Building-services contractors and pump installers need a wafer check valve for DN200 water lines: fire mains, cooling circuits and pumped supply. It is clamped between two pipe flanges by the long studs that join them. It lets pumped water through one way and shuts by itself when the pump stops, before the column runs back and hammers the pipe. Nobody operates or services it, and it may sit in a level or an upright pipe. The water is clean, sometimes with antifreeze.

One fitter lifts it into the gap. The next fitting often follows closely, so little may reach into it. Fitters also push the valve open by hand to see that it works, and this must not harm it. The direction of flow must be plain from outside.

| Target or limit | Value |
|---|---|
| Volume | 3,000 a year |
| Works cost | at most 120 euros |
| Face to face (ISO 5752) | 89 ± 2 mm |
| Flanges (EN 1092, PN16) | raised face 266 to 268 mm; twelve M20 studs on a 295 mm circle |
| Pipe bore | 200 to 207 mm; moving parts must clear it |
| Reach past the outlet face | at most 80 mm |
| Mass | at most 16 kg |
| Working pressure | 16 bar, also from behind when shut |
| Shell test / seat test | 24 bar / 17.6 bar, no leak |
| Free passage | at least 55% of a 200 mm bore |
| Pressure to start opening | at most 0.03 bar, in any position |
| Closing | by itself in any position, before the flow reverses |
| Hand push on an open moving part | 150 N |
| Water temperature | 0 to 80 °C |

---

**What fits between the flanges**

The studs leave a clear circle of 295 − 20 = 275 mm. I make the rims 272 mm, or 272.5 once painted, so the studs roughly centre the valve. The body, with its seat and pins, has to fit inside 89 mm of length.

The first choice is what closes the port. A single flap is simplest. For 55% of the bore its port must be 148 mm, so the flap is some 165 mm across and hinges at its edge. With the hinge 33 mm inside the outlet face, it could open only about 43° before it reached 80 mm into the next pipe, and would still stand across much of the stream. Two half discs on a hinge across the middle reach only 65 mm when open at 85°, and have less mass to stop. The price is a rib across the port.

The pipe bore then sizes the discs. Their sealing face lies 21 mm upstream of the hinge axis and the outlet face 33 mm downstream. A face edge of radius r crosses the outlet plane at √(r² + 21² − 33²), whatever the angle. With r = 102.2 mm that is 99.0 mm, inside a 100 mm radius, but only for a centred valve. Resting on its studs it would need a pipe bore of about 205 mm, and a disc that strikes the pipe's end can't open fully and may jam there. So r is 99.2 mm, which gives 95.9 mm. From there I work inward: sealing bead at 94 to 96 mm, a land for the mould, and a throat of 176 mm. With a rib 36 mm wide at the seat, the ports have 57% of the pipe's area after painting.

**Holding 16 bar from behind**

Out to the middle of its bead a disc has about 12,050 mm², so 16 bar loads it with 19.3 kN. If the hinge took half of that from each disc, every lug would push with 4.82 kN, 25 or 40 mm from the wall, and a 10 mm pin would see 4,820 × 65 / 98 = 3,200 MPa. So the hinge must not carry it. The disc eyes are bored 11.5 mm on the 10 mm pin, and the disc floats back until seat, ledge and rib take the load.

The disc is 12 mm thick, with a 3 mm sunken field on its face and a further 0.8 mm panel for a batch number. I check a strip spanning the 84 mm between the beads, ignoring support from its sides. At 17.6 bar it sees 6 × (1.76 × 84² / 8) / 8.2² = 139 MPa under the panel. Stainless 304 yields at about 205. A disc 2 mm thinner would come to 242 by the same sum.

The rib gets half the load of both discs plus the pressure on the strip between them, about 29 kN at the seat test. Treated as an evenly loaded beam on two supports 192 mm apart, it bends with 29 × 192 / 8 = about 700 N m on a section modulus of 3,900 mm³. That is 180 MPa, and nearer 210 because the discs press hardest in the middle. That is too near the breaking strength of grey iron, so the body is ductile iron, which yields at 250 MPa or more. The chamber wall is 12 mm at the waist: 2.4 × 111 / 12 = 22 MPa at the shell test.

A stainless body would need no paint, but the cost aim rules out more than 10 kg of stainless casting. Iron with 0.25 mm of epoxy powder does the job. The mass limit asks for the waist: filled out to the rims, the body would gain about 4.5 kg and the valve would pass 18 kg. I leave full height only at two 40 mm bosses where the pins enter.

**Shutting without help from gravity**

With the pins upright in a level pipe, gravity does nothing, and in a downward pipe it holds the discs open. A disc of about 1.2 kg with its centre 44 mm out pulls 0.52 N m. Each disc gets its own torsion spring, so neither waits for the other. The spring is 3 mm stainless 301 wire, 18.4 turns of 21 mm mean diameter, giving 0.75 N m shut and about 1.7 N m open. The stress when open is 1.12 × 32 × 1,700 / (π × 3³) = 720 MPa, about half the wire's strength.

The coil turns on a PTFE sleeve on the hinge pin. Its long leg presses on the disc's back, and an open hook bears on a second pin 20 mm downstream. That pin is also the stop: a tail on each disc lug meets it at 85°. Play adds up to 3°, still short of 90°, so reverse flow always catches the disc's back.

The 150 N hand push at a disc's tip makes about 15 N m; I size for 20. That puts 1,000 N on the stop pin, shared by two tails. The wall 40 mm from the inner tail takes 465 N, so the pin sees 465 × 40 / 98 = 190 MPa, easy for 420 bar tempered to 25 HRC. Its ends tilt by an estimated 0.016 rad. Bare iron bores would rust and painted ones would wear, so the pins run in phosphor bronze bushes. Bored 10.2 mm and 11.5 mm long, these allow about 0.017 rad.

**Two identical discs, four holes to close**

Each disc has one outer and one inner lug, 12.4 mm wide, staggered so that the same casting turned half round meshes with its twin. That means one pattern and one drilling jig for 6,000 discs a year. PTFE washers keep the stainless lugs apart. At each wall an 18 mm PTFE thrust washer takes up the rest, and the lower one carries both discs when the pins stand upright. The stack has 1.2 mm of end play, of which 80 °C takes 0.3.

The pins go in from outside, so four bores need closing. Taper plugs have no definite stop and would leave the pins' float to chance. I use headed M14 plugs whose collars seat on a spot face, squeeze an O-ring and leave each 247 mm pin 1 mm of float.

The seat is EPDM, which suits hot water and antifreeze. A loose ring could be dragged out by the flow, so the rubber is vulcanised into a groove 2 mm deep. A raised bead round each port makes the first contact.

**Making and assembling it**

The body is sand cast with 2° of draft and 3 mm of stock, then turned, milled, drilled, reamed and tapped. Three shallow grooves in each face grip the gaskets, and a cast arrow shows the flow. Bush seats, threads and the seat groove's floor are masked for painting. The discs are sand cast, annealed, milled on face, lugs and stop pads, drilled and passivated. Both pins are cut from the same bright bar. Bushes, sleeves and thrust washers are made on a lathe, springs bent on a wire former, plugs cold headed. Thin washers and O-rings are bought.

The bushes are pressed in from outside with retaining compound. Then come both discs, the washers, and the springs, slack on their sleeves. The hinge pin goes through everything. The stop pin follows, each hook being lifted past it by hand. O-rings and plugs go in last, with thread sealant.

**Check against the brief**

- Face to face: met, 89.5 mm painted.
- Studs and flanges: met, 272.5 mm in a 275 mm circle; the gasket grooves end at 265 mm, inside the raised face.
- Pipe bore: met for a centred valve, at 95.9 mm radius and, behind a 2 mm gasket, just under 97 with all play. A valve that rests on its studs lies 1.3 mm low, and the studs lie up to 1 mm low in their 22 mm holes. That makes 97 + 2.3 = 99.3 mm, only 0.7 mm inside the 100 mm radius of a 200 mm bore. The disc's rim stays as cast, and a sand casting can be out by that much, so this case isn't shown. Before release the foundry must agree to a closer rim, or the rim must be turned.
- Reach: met, 65 mm, or 67 with play.
- Mass: met, about 14 kg.
- Working pressure: met by the sums for disc, rib and shell; the rubber is to be tested.
- Shell test: 22 MPa in the wall; tightness to be tested.
- Seat test: to be tested. The rubber carries a mean of about 4.5 MPa at 16 bar, and more at the far rim. If the heel sinks past the disc's 0.85 mm float, the bushes start to take load.
- Passage: met, 57%.
- Opening pressure: met. It is 750 / (12,050 × 46) = 0.0014 MPa, or 0.014 bar, with the pins upright, and 0.023 bar with the flow upward, where weight adds to the spring.
- Closing in any position: to be tested. The spring gives 0.75 N m against 0.52, but the margin drops to about 0.18 once the coil shifts on its sleeve, and friction takes part of that. Closing before the flow reverses is also to be tested.
- Hand push: met, 190 MPa in the stop pin at 20 N m on one disc. Both discs pushed at once press the pin from opposite sides and bend it less.
- Temperature: met on clearances; the rubber's life at 80 °C is to be tested.
- Cost at 3,000 a year: not costed; castings, machining, painting, bought parts and assembly have yet to be priced against the 120 euros. The iron body, the single disc casting and the shared pin size serve it.

Two more weaknesses remain. The disc's heel can wipe the straight bead over the last few degrees. That stays open: nobody will renew the seat, so a cycling test must show the wear, and if the bead suffers, the disc's face must be polished where it rubs. And the loose washers and hooks must be lined up by hand.

design.py (build123d, millimetres) builds the pieces and their assembly, and ends with product, the parts list, where each made piece names the folder of its shop programs. Its other words: bodies: what moves as one, the first standing still; joins: how the copies of a body hold; joints: a tree, each at 0 in the pose drawn; holds_by: the pair that keeps a setting, or hand, or load; stops: copies that meet at the end of a range; springs: their two ends; order: each copy with the way it comes from, and how far; show: about six seconds of the product at work; stands: false if it is held, hung or bolted down; mounted: what a wall, door or bench holds; part_of: the larger machine; yearly: how many are made in a year; spec: the ratings, loads, sizes and flows of such a product; turn: leaves its place by turning.

FILE: design.py
"""Wafer dual plate check valve, DN200 PN16. In a level pipe it is fitted with its pins upright.
Body, seat and discs are built with the flow along +z and the hinge along y."""
from math import acos, atan2, cos, degrees, radians, sin, tan

from build123d import *


RATING_BAR = 16
SIDES = (1, -1)
DRAFT = 2
SLOPE = tan(radians(DRAFT))

# Body; z runs from the inlet face
LENGTH = 89  # face to face, ISO 5752
RIM_R = 136  # centres inside the twelve M20 studs of EN 1092 DN200 PN16 flanges
RIM_T = 10
RIM_TAPER = 2  # by so much the rims thicken toward the waist
RIM_CHAMFER = 1
WAIST_R = 123
WAIST_FILLET = 8
GROOVE_RADII = (121, 126, 131)  # under the flange gaskets
GROOVE_R = 2
GROOVE_DEPTH = 0.7
MOUTH_R = 115
CONE_Z = 26
THROAT_R = 88
LEDGE_Z = 33
CHAMBER_R = 111
RIB_NOSE_W = 14
RIB_SHOULDER_W = 29
RIB_SHOULDER_Z = 9.5
RIB_W = 36
PORT_X = (THROAT_R + RIB_W / 2) / 2  # middle of a port
BLEND_R = 12  # along the rib's shoulders
THROAT_BLEND_R = 4  # where cone meets throat
CAST_FILLET = 3
BOSS_W = 40
BOSS_FILLET = 4
ARROW_ANGLE = -16.5
ARROW_L, ARROW_W, ARROW_H = 40, 8, 2
ARROW_HEAD_L, ARROW_HEAD_W = 12, 17
BODY_STOCK = 3
PARTING_Z = LEDGE_Z + BODY_STOCK
COAT = 0.25  # epoxy, left out of the shapes

# Pins, their bores, bushes, seals and plugs
HINGE_Z = LENGTH - 33
STOP_OFFSET = 20
STOP_Z = HINGE_Z + STOP_OFFSET
PIN_LEVELS = (HINGE_Z, STOP_Z)
PIN_D, PIN_CHAMFER = 10, 1  # bright bar, h9
FLAT_Y = 112  # thrust faces in the chamber wall
FLAT_W, FLAT_R, FLAT_Z = 22, 7, HINGE_Z - 12
PLUG_D, PLUG_PITCH, PLUG_L, PLUG_CHAMFER = 14, 1.25, 9, 0.8
NECK_D = 13.2  # the blank on which the thread is rolled
COLLAR_D, COLLAR_T = 19, 2.5
PLUG_KEY, PLUG_SOCKET = 6, 5
PLUG_Y = RIM_R - 3  # spot face: the collar seats on it and sets both the pin's end play and the O-ring's squeeze
SPOT_W = COLLAR_D + 1
TAP_DEPTH = PLUG_L + 2
TAP_HOLE_D, TAP_HOLE_DEPTH = 12.8, TAP_DEPTH + 2  # reamer and bush pass through it
BORE_D, BORE_CHAMFER = 12, 0.5  # reamed H7 and masked; the epoxy runs down the chamfer to the bush
SINK_D, SINK_ANGLE = PLUG_D + 0.6, 60  # clears the run-out of the plug's thread
PIN_L = 2 * (PLUG_Y - PLUG_L) - 1
BUSH_D, BUSH_L = BORE_D + 0.03, PIN_L / 2 - FLAT_Y  # pressed in; it lines the wall from the thrust face to the plug
BUSH_BORE, BUSH_CHAMFER = 10.2, 0.4  # the pin has room to bend under the stop load
BUSH_LEAD, BUSH_LEAD_ANGLE = 0.5, 20
ORING_BORE, ORING_CORD = 14.5, 1.5
RECESS_D, RECESS_DEPTH = ORING_BORE + 2 * ORING_CORD, 1.15

# Seat, vulcanised into a groove in ledge and rib; z runs from the ledge
SEAT_R = 108
SEAT_LAND = 4  # coated ledge round each port, on which the mould closes wherever the cast edge falls
SEAT_DEPTH, SEAT_TOP, SEAT_EDGE_R = 2, 1.7, 1
BEAD_OFFSET, BEAD_W, BEAD_TOP, BEAD_R = 6, 2, 2.4, 0.6
BEAD_SQUEEZE = 0.4  # the springs alone make a disc touch the bead, 16 bar sinks it about 1

# Disc; z runs from the hinge axis
OPEN_ANGLE = 85  # the play in lugs and bores adds up to 3
DISC_R = 99.5  # clears a 200 mm pipe bore even when the valve rests on its studs
DISC_T = 12
DISC_EDGE_R = 4
FACE_Z = LEDGE_Z + BEAD_TOP - BEAD_SQUEEZE - HINGE_Z
BACK_Z = FACE_Z + DISC_T
HEEL_X = 2.5
RELIEF_Z, RELIEF_X, RELIEF_END_X = -13.5, 18, 26  # room for coils, washers and the other disc's lugs
FIELD_R, FIELD_X, FIELD_DEPTH = 84, 26.5, 3
FIELD_CORNER, FIELD_FILLET = 6, 2.5
PANEL_X, PANEL_L, PANEL_W, PANEL_DEPTH, PANEL_CORNER = 57, 34, 12, 0.8, 1.5
LUG_R, LUG_W, LUG_FILLET = 10, 12.4, 2
EYE_D = 11.5  # the disc floats on the pin, so that the seat carries the back pressure
TAIL_X, TAIL_W, TAIL_CORNER = 32, 10.4, 4
TAIL_Z = STOP_OFFSET * cos(radians(OPEN_ANGLE)) - PIN_D / 2
PAD_X = 14.5  # where the milled stop pad begins
DISC_STOCK = 2

# Washers and the stack on the hinge pin
WASHER_BORE, WASHER_D, WASHER_T = 10.5, 20, 2
PLAY = 0.2  # on each face of a washer: 1.2 in the stack, of which 80 C takes 0.3
LUG_WASHER_Y = 79.4
LUG_SHIFT = WASHER_T / 2 + PLAY + LUG_W / 2
LUG_YS = (LUG_WASHER_Y + LUG_SHIFT, -LUG_WASHER_Y + LUG_SHIFT)  # outer lug at one end, inner lug at the other
THRUST_Y = LUG_YS[0] + LUG_W / 2 + PLAY
THRUST_L = FLAT_Y - COAT - PLAY - THRUST_Y
SLEEVE_D, SLEEVE_L = 16, 64  # the spring's arbor, a tenth under the wound coil; the pair has 1.6 of end play, of which 80 C takes 1
SLEEVE_Y = WASHER_T / 2 + PLAY

# Torsion spring
WIRE_D = 3
COIL_R = 10.5
COIL_PITCH = 3.3
COIL_TURNS = 18
LEG_L = 80
LEG_X = -BACK_Z - WIRE_D / 2  # the leg lies on the disc's back
LEG_Y = SLEEVE_Y + WIRE_D / 2
CRANK_R, CRANK_ANGLE = 7, 10  # and slopes from there down to the coil, which lies in the relief
CRANK_L = ((COIL_R + CRANK_R) * cos(radians(CRANK_ANGLE)) - CRANK_R - LEG_X) / sin(radians(CRANK_ANGLE))
FOOT_L = LEG_L - (COIL_R + CRANK_R) * sin(radians(CRANK_ANGLE)) - CRANK_L * cos(radians(CRANK_ANGLE))
HOOK_R, HOOK_ANGLE, HOOK_TIP = 7, 100, 5  # open and wider than the stop pin: it is lifted by its tip and let down behind the pin
PRELOAD_ANGLE = 70  # wound up so far with the disc shut: 0.75 N m against 0.52 of the disc's weight; open, 1.7 N m and 720 MPa
CONTACT_R = (PIN_D + WIRE_D) / 2  # from the stop pin's axis to the wire's
CROSS_ANGLE = degrees(acos((COIL_R + CONTACT_R) / STOP_OFFSET))  # the wire crosses over from coil to hook
CROSS_L = STOP_OFFSET * sin(radians(CROSS_ANGLE))
COIL_ANGLE = CRANK_ANGLE + 360 * COIL_TURNS + 180 - CROSS_ANGLE
COIL_L = COIL_PITCH * COIL_ANGLE / 360

ROLL = 40


def mirrored(half):
    """A closed outline from its half at x > 0."""
    return [*half, *[(-x, y) for x, y in reversed(half) if x]]


def d_shape(radius, flat_x, corner):
    with BuildSketch() as shape:
        Circle(radius)
        split(bisect_by=Plane.YZ.offset(flat_x))
        fillet(shape.vertices().group_by(Axis.X)[0], corner)
    return shape.sketch


def port(grown):
    """One port at the ledge, grown all round."""
    return d_shape(THROAT_R + grown, RIB_W / 2 - grown, CAST_FILLET + grown)


def seat_outline():
    with BuildSketch() as outline:
        Circle(SEAT_R)
        with PolarLocations(0, 2):
            add(port(SEAT_LAND), mode=Mode.SUBTRACT)
    return outline.sketch


def body_casting():
    """The body as it leaves the sand, with stock on faces, rims, chamber and ledge."""
    low, high, ledge = -BODY_STOCK, LENGTH + BODY_STOCK, PARTING_Z
    rim, chamber = RIM_R + BODY_STOCK, CHAMBER_R - BODY_STOCK
    taper = LENGTH / 2 * SLOPE
    throat = THROAT_R + (LEDGE_Z - CONE_Z) * SLOPE
    mouth = MOUTH_R + (MOUTH_R - throat) * BODY_STOCK / CONE_Z
    nose = RIB_NOSE_W - (RIB_SHOULDER_W - RIB_NOSE_W) * BODY_STOCK / RIB_SHOULDER_Z
    rib = RIB_W + (RIB_W - RIB_SHOULDER_W) * BODY_STOCK / (LEDGE_Z - RIB_SHOULDER_Z)
    with BuildPart() as casting:
        with BuildSketch(Plane.XZ) as wall:
            Polygon((mouth, low), (rim, low), (rim + taper, ledge), (rim, high), (chamber, high), (chamber - taper, ledge),
                    (THROAT_R - BODY_STOCK * SLOPE, ledge), (throat, CONE_Z), align=None)
            fillet(wall.vertices().sort_by_distance((throat, CONE_Z))[0], THROAT_BLEND_R)
            fillet(wall.vertices().sort_by_distance((chamber, ledge))[0], CAST_FILLET)
        revolve(axis=Axis.Z)
        # rib
        with BuildSketch(Plane.XZ) as section:
            Polygon(*mirrored([(nose / 2, low), (RIB_SHOULDER_W / 2, RIB_SHOULDER_Z), (rib / 2, ledge)]), align=None)
            fillet(section.vertices().group_by(Axis.Y)[1], BLEND_R)
        extrude(amount=WAIST_R, both=True)
        fillet([e for e in casting.edges(Select.NEW) if low + 0.1 < e.center().Z < ledge - 0.1], CAST_FILLET)
        # waist: a hollow on each side of the pin bosses
        with BuildPart(mode=Mode.PRIVATE) as hollow:
            with BuildSketch(Plane.XZ) as section:
                with Locations((RIM_R, LENGTH / 2)):
                    Trapezoid(LENGTH - 2 * RIM_T + 2 * RIM_TAPER, 2 * (RIM_R - WAIST_R), degrees(atan2(RIM_R - WAIST_R, RIM_TAPER)), rotation=90)
                fillet(section.vertices().group_by(Axis.X)[0], WAIST_FILLET)
            revolve(axis=Axis.Z)
            split(bisect_by=Plane.YZ.offset(-BOSS_W / 2), keep=Keep.BOTTOM)
            fillet([e for e in hollow.edges(Select.LAST) if e.center().X > -BOSS_W / 2 - 0.1 and e.geom_type != GeomType.LINE], BOSS_FILLET)
        with PolarLocations(0, 2):
            add(hollow.part, mode=Mode.SUBTRACT)
        # flow arrow
        with BuildSketch(Plane.YZ.rotated((0, 0, ARROW_ANGLE)).offset(WAIST_R - 0.5)):
            tail, tip = (LENGTH - ARROW_L) / 2, (LENGTH + ARROW_L) / 2
            Polygon(*mirrored([(ARROW_W / 2, tail), (ARROW_W / 2, tip - ARROW_HEAD_L),
                               (ARROW_HEAD_W / 2, tip - ARROW_HEAD_L), (0, tip)]), align=None)
        extrude(amount=ARROW_H + 0.5, taper=25)
    return casting.part


def make_body():
    with BuildPart() as body:
        add(body_casting())
        # machined faces, rims, grooves, chamber and ledge
        with BuildSketch(Plane.XZ) as turned:
            Polygon((0, 0), (RIM_R, 0), (RIM_R, LENGTH), (CHAMBER_R, LENGTH), (CHAMBER_R, LEDGE_Z), (0, LEDGE_Z), align=None)
            chamfer([v for v in turned.vertices() if v.X > 1 and abs(v.Y - LEDGE_Z) > 1], RIM_CHAMFER)
            with Locations([(r, z) for r in GROOVE_RADII for z in (GROOVE_DEPTH - GROOVE_R, LENGTH + GROOVE_R - GROOVE_DEPTH)]):
                Circle(GROOVE_R, mode=Mode.SUBTRACT)
        revolve(axis=Axis.Z, mode=Mode.INTERSECT)
        # thrust faces
        with BuildSketch(Plane.XY.offset(FLAT_Z)):
            RectangleRounded(FLAT_W + 2 * FLAT_R, 2 * FLAT_Y, FLAT_R)
        extrude(amount=LENGTH, mode=Mode.SUBTRACT)
        # seat groove
        with BuildSketch(Plane.XY.offset(LEDGE_Z)):
            add(seat_outline())
        extrude(amount=-SEAT_DEPTH, mode=Mode.SUBTRACT)
        # one spot face for both plugs of a boss
        with BuildSketch(*[Plane((0, side * PLUG_Y, HINGE_Z + STOP_OFFSET / 2), x_dir=(0, 0, 1), z_dir=(0, side, 0)) for side in SIDES]):
            SlotCenterToCenter(STOP_OFFSET, SPOT_W)
        extrude(amount=RIM_T, mode=Mode.SUBTRACT)
        # pin bores, each end with a recess for the O-ring, a thread and a seat for the bush
        with Locations([Plane((0, side * PLUG_Y, z), z_dir=(0, side, 0)) for z in PIN_LEVELS for side in SIDES]):
            CounterBoreHole(PLUG_D / 2, RECESS_D / 2, RECESS_DEPTH, TAP_DEPTH)
            with Locations((0, 0, -RECESS_DEPTH)):
                CounterSinkHole(TAP_HOLE_D / 2, SINK_D / 2, TAP_HOLE_DEPTH - RECESS_DEPTH, SINK_ANGLE)
        with Locations([Plane((0, side * FLAT_Y, z), z_dir=(0, -side, 0)) for z in PIN_LEVELS for side in SIDES]):
            CounterSinkHole(BORE_D / 2, BORE_D / 2 + BORE_CHAMFER, BUSH_L, 90)
    return body.part


def make_seat():
    with BuildPart() as seat:
        with BuildSketch(Plane.XY.offset(-SEAT_DEPTH)):
            add(seat_outline())
        extrude(amount=SEAT_DEPTH + SEAT_TOP)
        fillet(seat.edges().group_by(Axis.Z)[-1], SEAT_EDGE_R)
        with BuildSketch(Plane.XY.offset(SEAT_TOP)):
            with PolarLocations(0, 2):
                add(port(BEAD_OFFSET + BEAD_W))
                add(port(BEAD_OFFSET), mode=Mode.SUBTRACT)
        extrude(amount=BEAD_TOP - SEAT_TOP)
        fillet(seat.edges().group_by(Axis.Z)[-1], BEAD_R)
    return seat.part


def disc_casting():
    """The disc as it leaves the sand, parted at the relief, with stock on face, cheeks and stop pads."""
    low = FACE_Z - DISC_STOCK
    foot = LUG_R - RELIEF_Z * SLOPE
    with BuildPart() as casting:
        with BuildSketch(Plane.XZ) as plate:
            Polygon((0, low), (DISC_R - (RELIEF_Z - low) * SLOPE, low), (DISC_R, RELIEF_Z),
                    (DISC_R - (BACK_Z - RELIEF_Z) * SLOPE, BACK_Z), (0, BACK_Z), align=None)
            fillet(plate.vertices().sort_by_distance((DISC_R, BACK_Z))[0], DISC_EDGE_R)
        revolve(axis=Axis.Z)
        split(bisect_by=Plane((HEEL_X, 0, RELIEF_Z), z_dir=(1, 0, SLOPE)))
        with BuildSketch(Plane.XZ):
            Polygon((-LUG_R, RELIEF_Z), (RELIEF_X, RELIEF_Z), (RELIEF_END_X, BACK_Z), (RELIEF_END_X, 0), (-LUG_R, 0), align=None)
        extrude(amount=DISC_R, both=True, mode=Mode.SUBTRACT)
        # sunken field and batch panel
        with BuildSketch(Plane.XY.offset(low)):
            add(d_shape(FIELD_R + DISC_STOCK, FIELD_X - DISC_STOCK, FIELD_CORNER + DISC_STOCK))
        extrude(amount=DISC_STOCK + FIELD_DEPTH, taper=45, mode=Mode.SUBTRACT)
        fillet(casting.faces().filter_by(Plane.XY).sort_by(Axis.Z)[1].edges(), FIELD_FILLET)
        with BuildSketch(Plane.XY.offset(FACE_Z + FIELD_DEPTH)):
            with Locations((PANEL_X, 0)):
                RectangleRounded(PANEL_W, PANEL_L, PANEL_CORNER)
        extrude(amount=PANEL_DEPTH, taper=20, mode=Mode.SUBTRACT)
        # lugs, each with a tail that meets the stop pin
        for y in LUG_YS:
            with BuildSketch(Plane.XZ.offset(-y)):
                Circle(LUG_R)
                Polygon(*mirrored([(foot, RELIEF_Z), (LUG_R, 0)]), align=None)
            extrude(amount=LUG_W / 2 + DISC_STOCK, both=True)
            draft(casting.faces(Select.LAST).filter_by(Plane.XZ), Plane.XY.offset(RELIEF_Z), DRAFT)
            root = casting.edges().filter_by_position(Axis.Z, RELIEF_Z - 0.01, RELIEF_Z + 0.01)
            fillet([e for e in root if HEEL_X + 1 < e.center().X < RELIEF_X - 1 and abs(e.center().Y - y) < LUG_W / 2 + DISC_STOCK + 0.1], LUG_FILLET)
            with BuildSketch(Plane.XY.offset(RELIEF_Z)):
                with Locations(((TAIL_X + HEEL_X) / 2, y)):
                    RectangleRounded(TAIL_X - HEEL_X, TAIL_W, TAIL_CORNER)
            extrude(amount=TAIL_Z - RELIEF_Z, taper=5)
            fillet(casting.edges(Select.NEW), LUG_FILLET)
            with BuildSketch(Plane.XY.offset(TAIL_Z)):
                with Locations((PAD_X, y)):
                    RectangleRounded(TAIL_X - PAD_X - 1, TAIL_W - 2, TAIL_CORNER, align=(Align.MIN, Align.CENTER))
            extrude(amount=DISC_STOCK, taper=5)
    return casting.part


def make_disc():
    with BuildPart() as disc:
        add(disc_casting())
        split(bisect_by=Plane.XY.offset(FACE_Z))
        # the lugs pass the other disc's heel by an undercut of 45 degrees
        with BuildSketch(Plane.XZ):
            Polygon((0, RELIEF_Z), (RELIEF_Z, 0), (RELIEF_Z, RELIEF_Z), align=None)
        extrude(amount=DISC_R, both=True, mode=Mode.SUBTRACT)
        # cheeks
        with BuildSketch(Plane.XY.offset(RELIEF_Z)):
            with Locations([(0, y + side * (LUG_W / 2 + DISC_STOCK)) for y in LUG_YS for side in SIDES]):
                Rectangle(3 * LUG_R, 2 * DISC_STOCK)
        extrude(amount=3 * LUG_R, mode=Mode.SUBTRACT)
        # stop pads
        with BuildSketch(Plane.XY.offset(TAIL_Z)):
            with Locations([(PAD_X, y) for y in LUG_YS]):
                Rectangle(TAIL_X, LUG_W, align=(Align.MIN, Align.CENTER))
        extrude(amount=2 * DISC_STOCK, mode=Mode.SUBTRACT)
        # eyes
        with BuildSketch(Plane.XZ):
            Circle(EYE_D / 2)
        extrude(amount=DISC_R, both=True, mode=Mode.SUBTRACT)
    return disc.part


def make_pin():
    with BuildPart() as pin:
        Cylinder(PIN_D / 2, PIN_L)
        chamfer(pin.edges().filter_by(GeomType.CIRCLE), PIN_CHAMFER)
    return pin.part


def make_bush():
    with BuildPart() as bush:
        with BuildSketch(Plane.XZ) as section:
            with Locations((BUSH_BORE / 2, 0)):
                Rectangle((BUSH_D - BUSH_BORE) / 2, BUSH_L, align=Align.MIN)
            chamfer(section.vertices().group_by(Axis.X)[-1], BUSH_LEAD, angle=BUSH_LEAD_ANGLE, reference=section.edges().sort_by(Axis.X)[-1])
            chamfer(section.vertices().group_by(Axis.X)[0], BUSH_CHAMFER)
        revolve(axis=Axis.Z)
    return bush.part


def make_spring():
    """Coil about z; the long leg at its lower end, the hook for the stop pin at its upper end."""
    with BuildPart() as spring:
        with BuildSketch(Plane.XZ.rotated((0, 0, -CRANK_ANGLE))):
            with Locations((COIL_R, 0)):
                Circle(WIRE_D / 2)
        sweep(path=Helix(COIL_PITCH, COIL_L, COIL_R, mode=Mode.PRIVATE).rotate(Axis.Z, -CRANK_ANGLE), is_frenet=True)
        # leg and hook: each leaves the coil straight, bends, and ends straight
        for angle, z, way, length, radius, turn, tip in ((-CRANK_ANGLE, 0, -90, CRANK_L, CRANK_R, CRANK_ANGLE, FOOT_L),
                                                         (COIL_ANGLE - CRANK_ANGLE, COIL_L, 90, CROSS_L, HOOK_R, -HOOK_ANGLE, HOOK_TIP)):
            with BuildLine() as end:
                straight = PolarLine(Vector(COIL_R, 0, z).rotate(Axis.Z, angle), length, angle + way)
                bend = JernArc(straight @ 1, straight % 1, radius, turn)
                PolarLine(bend @ 1, tip, direction=bend % 1)
            with BuildSketch(end.wire() ^ 0):
                Circle(WIRE_D / 2)
            sweep(path=end.wire())
    return spring.part


def washer(length, d=WASHER_D):
    with BuildPart() as ring:
        with BuildSketch():
            Circle(d / 2)
            Circle(WASHER_BORE / 2, mode=Mode.SUBTRACT)
        extrude(amount=length)
    return ring.part


def make_thrust_washer():
    return washer(THRUST_L)


def make_washer():
    return washer(WASHER_T)


def make_sleeve():
    return washer(SLEEVE_L, SLEEVE_D)


def make_o_ring():
    with BuildPart() as ring:
        Torus((ORING_BORE + ORING_CORD) / 2, ORING_CORD / 2)
    return ring.part


def make_plug():
    """The collar's underside lies on z = 0."""
    with BuildPart() as plug:
        with BuildSketch(Plane.XZ) as section:
            Polygon((0, -PLUG_L), (PLUG_D / 2, -PLUG_L), (PLUG_D / 2, -PLUG_PITCH), (NECK_D / 2, -PLUG_PITCH), (NECK_D / 2, 0),
                    (COLLAR_D / 2, 0), (COLLAR_D / 2, COLLAR_T), (0, COLLAR_T), align=None)
            chamfer([section.vertices().sort_by_distance(corner)[0] for corner in ((PLUG_D / 2, -PLUG_L), (COLLAR_D / 2, COLLAR_T))], PLUG_CHAMFER)
        revolve(axis=Axis.Z)
        with BuildSketch(Plane.XY.offset(COLLAR_T)):
            RegularPolygon(PLUG_KEY / 2, 6, major_radius=False)
        extrude(amount=-PLUG_SOCKET, mode=Mode.SUBTRACT)
    return plug.part


VALVE = Plane((LENGTH / 2, 0, RIM_R), x_dir=(0, -cos(radians(ROLL)), sin(radians(ROLL))), z_dir=(-1, 0, 0))


def at(x, y, z):
    return list(VALVE.from_local_coords((x, y, z)))


def on_pin(y, z=HINGE_Z):
    """A place on the axis of a pin, facing the nearer end."""
    side = -1 if y < 0 else 1
    return VALVE.location * Plane((0, y, z), x_dir=(0, 0, -1), z_dir=(0, side, 0)).location

if __name__ == "__main__":
    disc, pin, spring, plug = make_disc(), make_pin(), make_spring(), make_plug()
    thrust_washer, lug_washer, o_ring = make_thrust_washer(), make_washer(), make_o_ring()
    bush, sleeve = make_bush(), make_sleeve()
    assembly = Compound(children=[
        VALVE.location * make_body(),  # Body-1
        VALVE.location * Pos(0, 0, LEDGE_Z) * make_seat(),  # Seat-1
        *[VALVE.location * Pos(0, 0, HINGE_Z) * Rot(0, 0, angle) * disc for angle in (0, 180)],  # Disc
        on_pin(0) * pin,  # Hinge pin-1
        on_pin(0, STOP_Z) * pin,  # Stop pin-1
        *[on_pin(side * FLAT_Y, z) * bush for z in PIN_LEVELS for side in SIDES],  # Bush
        *[on_pin(side * LEG_Y) * spring for side in SIDES],  # Spring
        *[on_pin(side * SLEEVE_Y) * sleeve for side in SIDES],  # Sleeve
        *[on_pin(side * THRUST_Y) * thrust_washer for side in SIDES],  # Thrust washer
        *[on_pin(y) * Pos(0, 0, -WASHER_T / 2) * lug_washer for y in (LUG_WASHER_Y, -LUG_WASHER_Y, 0)],  # Washer
        *[on_pin(side * (PLUG_Y - RECESS_DEPTH / 2), z) * o_ring for z in PIN_LEVELS for side in SIDES],  # O-ring
        *[on_pin(side * PLUG_Y, z) * plug for z in PIN_LEVELS for side in SIDES],  # Plug
    ])

DOWNSTREAM, UP_PIN, DOWN_PIN = list(VALVE.z_dir), list(VALVE.y_dir), list(-VALVE.y_dir)
LEAVES = [("upper", 1, 1), ("lower", 2, -1)]  # name, copy, side

OPEN = {"upper disc": OPEN_ANGLE, "lower disc": OPEN_ANGLE}
SHUT = {"upper disc": 0, "lower disc": 0}
BACK_LOAD = 19300  # N, the rated pressure on the area inside one bead
PORT_BORE = 105  # two such passages have 55% of the area of the pipe
STOP_LOAD = 20  # N m, a hand at the tip of an open disc; full flow gives less

product = {
    "name": "Wafer dual plate check valve DN200 PN16",
    "yearly": 3000,
    "pieces": {
        "Body": {"folder": "body", "material": "ductile iron", "finish": "#1f48b8 paint"},  # epoxy powder
        "Seat": {"folder": "seat", "material": "rubber EPDM", "finish": "black rubber"},
        "Disc": {"folder": "disc", "material": "stainless steel 304", "finish": "stainless steel"},
        "Hinge pin": {"folder": "pin", "material": "stainless steel 420", "finish": "stainless steel"},
        "Stop pin": {"folder": "pin", "material": "stainless steel 420", "finish": "stainless steel"},
        "Bush": {"folder": "bush", "material": "phosphor bronze", "finish": "bronze"},
        "Spring": {"folder": "spring", "material": "stainless spring steel 301", "finish": "stainless steel"},
        "Sleeve": {"folder": "sleeve", "material": "PTFE", "finish": "white plastic"},
        "Thrust washer": {"folder": "thrust_washer", "material": "PTFE", "finish": "white plastic"},
        "Washer": {"bought": "ptfe washer M10, 10.5 x 20 x 2", "material": "ptfe", "finish": "white plastic", "grams": 1},
        "O-ring": {"bought": f"ORING {ORING_BORE}x{ORING_CORD}", "material": "rubber EPDM", "finish": "black rubber"},
        "Plug": {"folder": "plug", "material": "stainless steel 304", "finish": "stainless steel",
                 "threads": [{"male": True, "d": PLUG_D, "pitch": PLUG_PITCH, "from": [0, 0, -PLUG_PITCH], "to": [0, 0, -PLUG_L]}]},
    },
    "bodies": {"body": ["Body-1"], "upper leaf": ["Disc-1"], "lower leaf": ["Disc-2"]},
    "joins": [["Seat-1", "Body-1", "overmould"], *[[f"Bush-{n}", "Body-1", "press"] for n in range(1, 5)]],
    "joints": [{"name": f"{name} disc", "type": "hinge", "on": "body", "moves": f"{name} leaf", "at": at(0, 0, HINGE_Z),
                "axis": list(-side * VALVE.y_dir), "range": [0, OPEN_ANGLE], "holds_by": "load"} for name, n, side in LEAVES],
    "stops": [{"joint": f"{name} disc", "at": angle, "between": [f"Disc-{n}", stop]}
              for name, n, side in LEAVES for angle, stop in ((0, "Seat-1"), (OPEN_ANGLE, "Stop pin-1"))],
    "springs": [{"copy": f"Spring-{n}", "from": ["body", at(side * CONTACT_R, side * (LEG_Y + COIL_L), STOP_Z)],
                 "to": [f"{name} leaf", at(side * LEG_L, side * LEG_Y, HINGE_Z - LEG_X)]} for name, n, side in LEAVES],
    "order": [
        {"put": ["Body-1"]},
        {"put": ["Seat-1"], "from": DOWNSTREAM, "travel": 70},  # it is moulded and cured in place
        {"put": ["Bush-1", "Bush-3"], "from": UP_PIN, "travel": 30},  # on a stepped mandrel, wet with a retaining compound that seals the bare iron behind them
        {"put": ["Bush-2", "Bush-4"], "from": DOWN_PIN, "travel": 30},
        {"put": ["Disc-1"], "from": DOWNSTREAM, "travel": 70},
        {"put": ["Disc-2"], "turn": {"at": at(0, 0, HINGE_Z), "axis": UP_PIN, "angle": OPEN_ANGLE}, "from": DOWNSTREAM, "travel": 70},
        {"put": ["Washer-1", "Washer-2", "Washer-3", "Thrust washer-1", "Thrust washer-2"], "from": DOWNSTREAM, "travel": 60},
        *[{"group": f"{name} spring", "steps": [{"put": [f"Sleeve-{n}"]}, {"put": [f"Spring-{n}"], "from": list(side * VALVE.y_dir), "travel": 70}]}
          for name, n, side in LEAVES],
        *[{"put": [f"@{name} spring"], "from": DOWNSTREAM, "travel": 60} for name, n, side in LEAVES],  # they go in slack; drawn wound up
        {"put": ["Hinge pin-1"], "from": UP_PIN, "travel": 2 * RIM_R},
        {"put": ["Stop pin-1"], "from": UP_PIN, "travel": 2 * RIM_R},  # each hook in turn is lifted past it
        {"put": ["O-ring-1", "O-ring-3"], "from": UP_PIN, "travel": 10},
        {"put": ["O-ring-2", "O-ring-4"], "from": DOWN_PIN, "travel": 10},
        {"put": ["Plug-1", "Plug-3"], "from": UP_PIN, "travel": 20},  # 10 N m, with a sealant that locks the thread and covers its bare iron
        {"put": ["Plug-2", "Plug-4"], "from": DOWN_PIN, "travel": 20},
    ],
    "show": [{"move": OPEN, "seconds": 2}, {"move": {"upper disc": 45, "lower disc": 45}, "seconds": 1},
             {"move": OPEN, "seconds": 1}, {"move": SHUT, "seconds": 2}],
    "stands": False, "mounted": ["Body-1"], "part_of": "water pipeline",
    "spec": {"size": [LENGTH, 2 * RIM_R, 2 * RIM_R], "grams": 14000,
             "loads": [{"in": "Body-1", "bar": RATING_BAR},
                       *[{"on": f"Disc-{n}", "newtons": BACK_LOAD, "way": list(-VALVE.z_dir)} for name, n, side in LEAVES],
                       *[{"joint": f"{name} disc", "newton_metres": STOP_LOAD} for name, n, side in LEAVES]],
             "flows": [{"of": "water", "bar": RATING_BAR, "in": at(side * PORT_X, 0, 5), "out": at(side * PORT_X, 0, LENGTH - 5),
                        "open": OPEN, "shut": SHUT, "bore": PORT_BORE} for side in SIDES]},
}
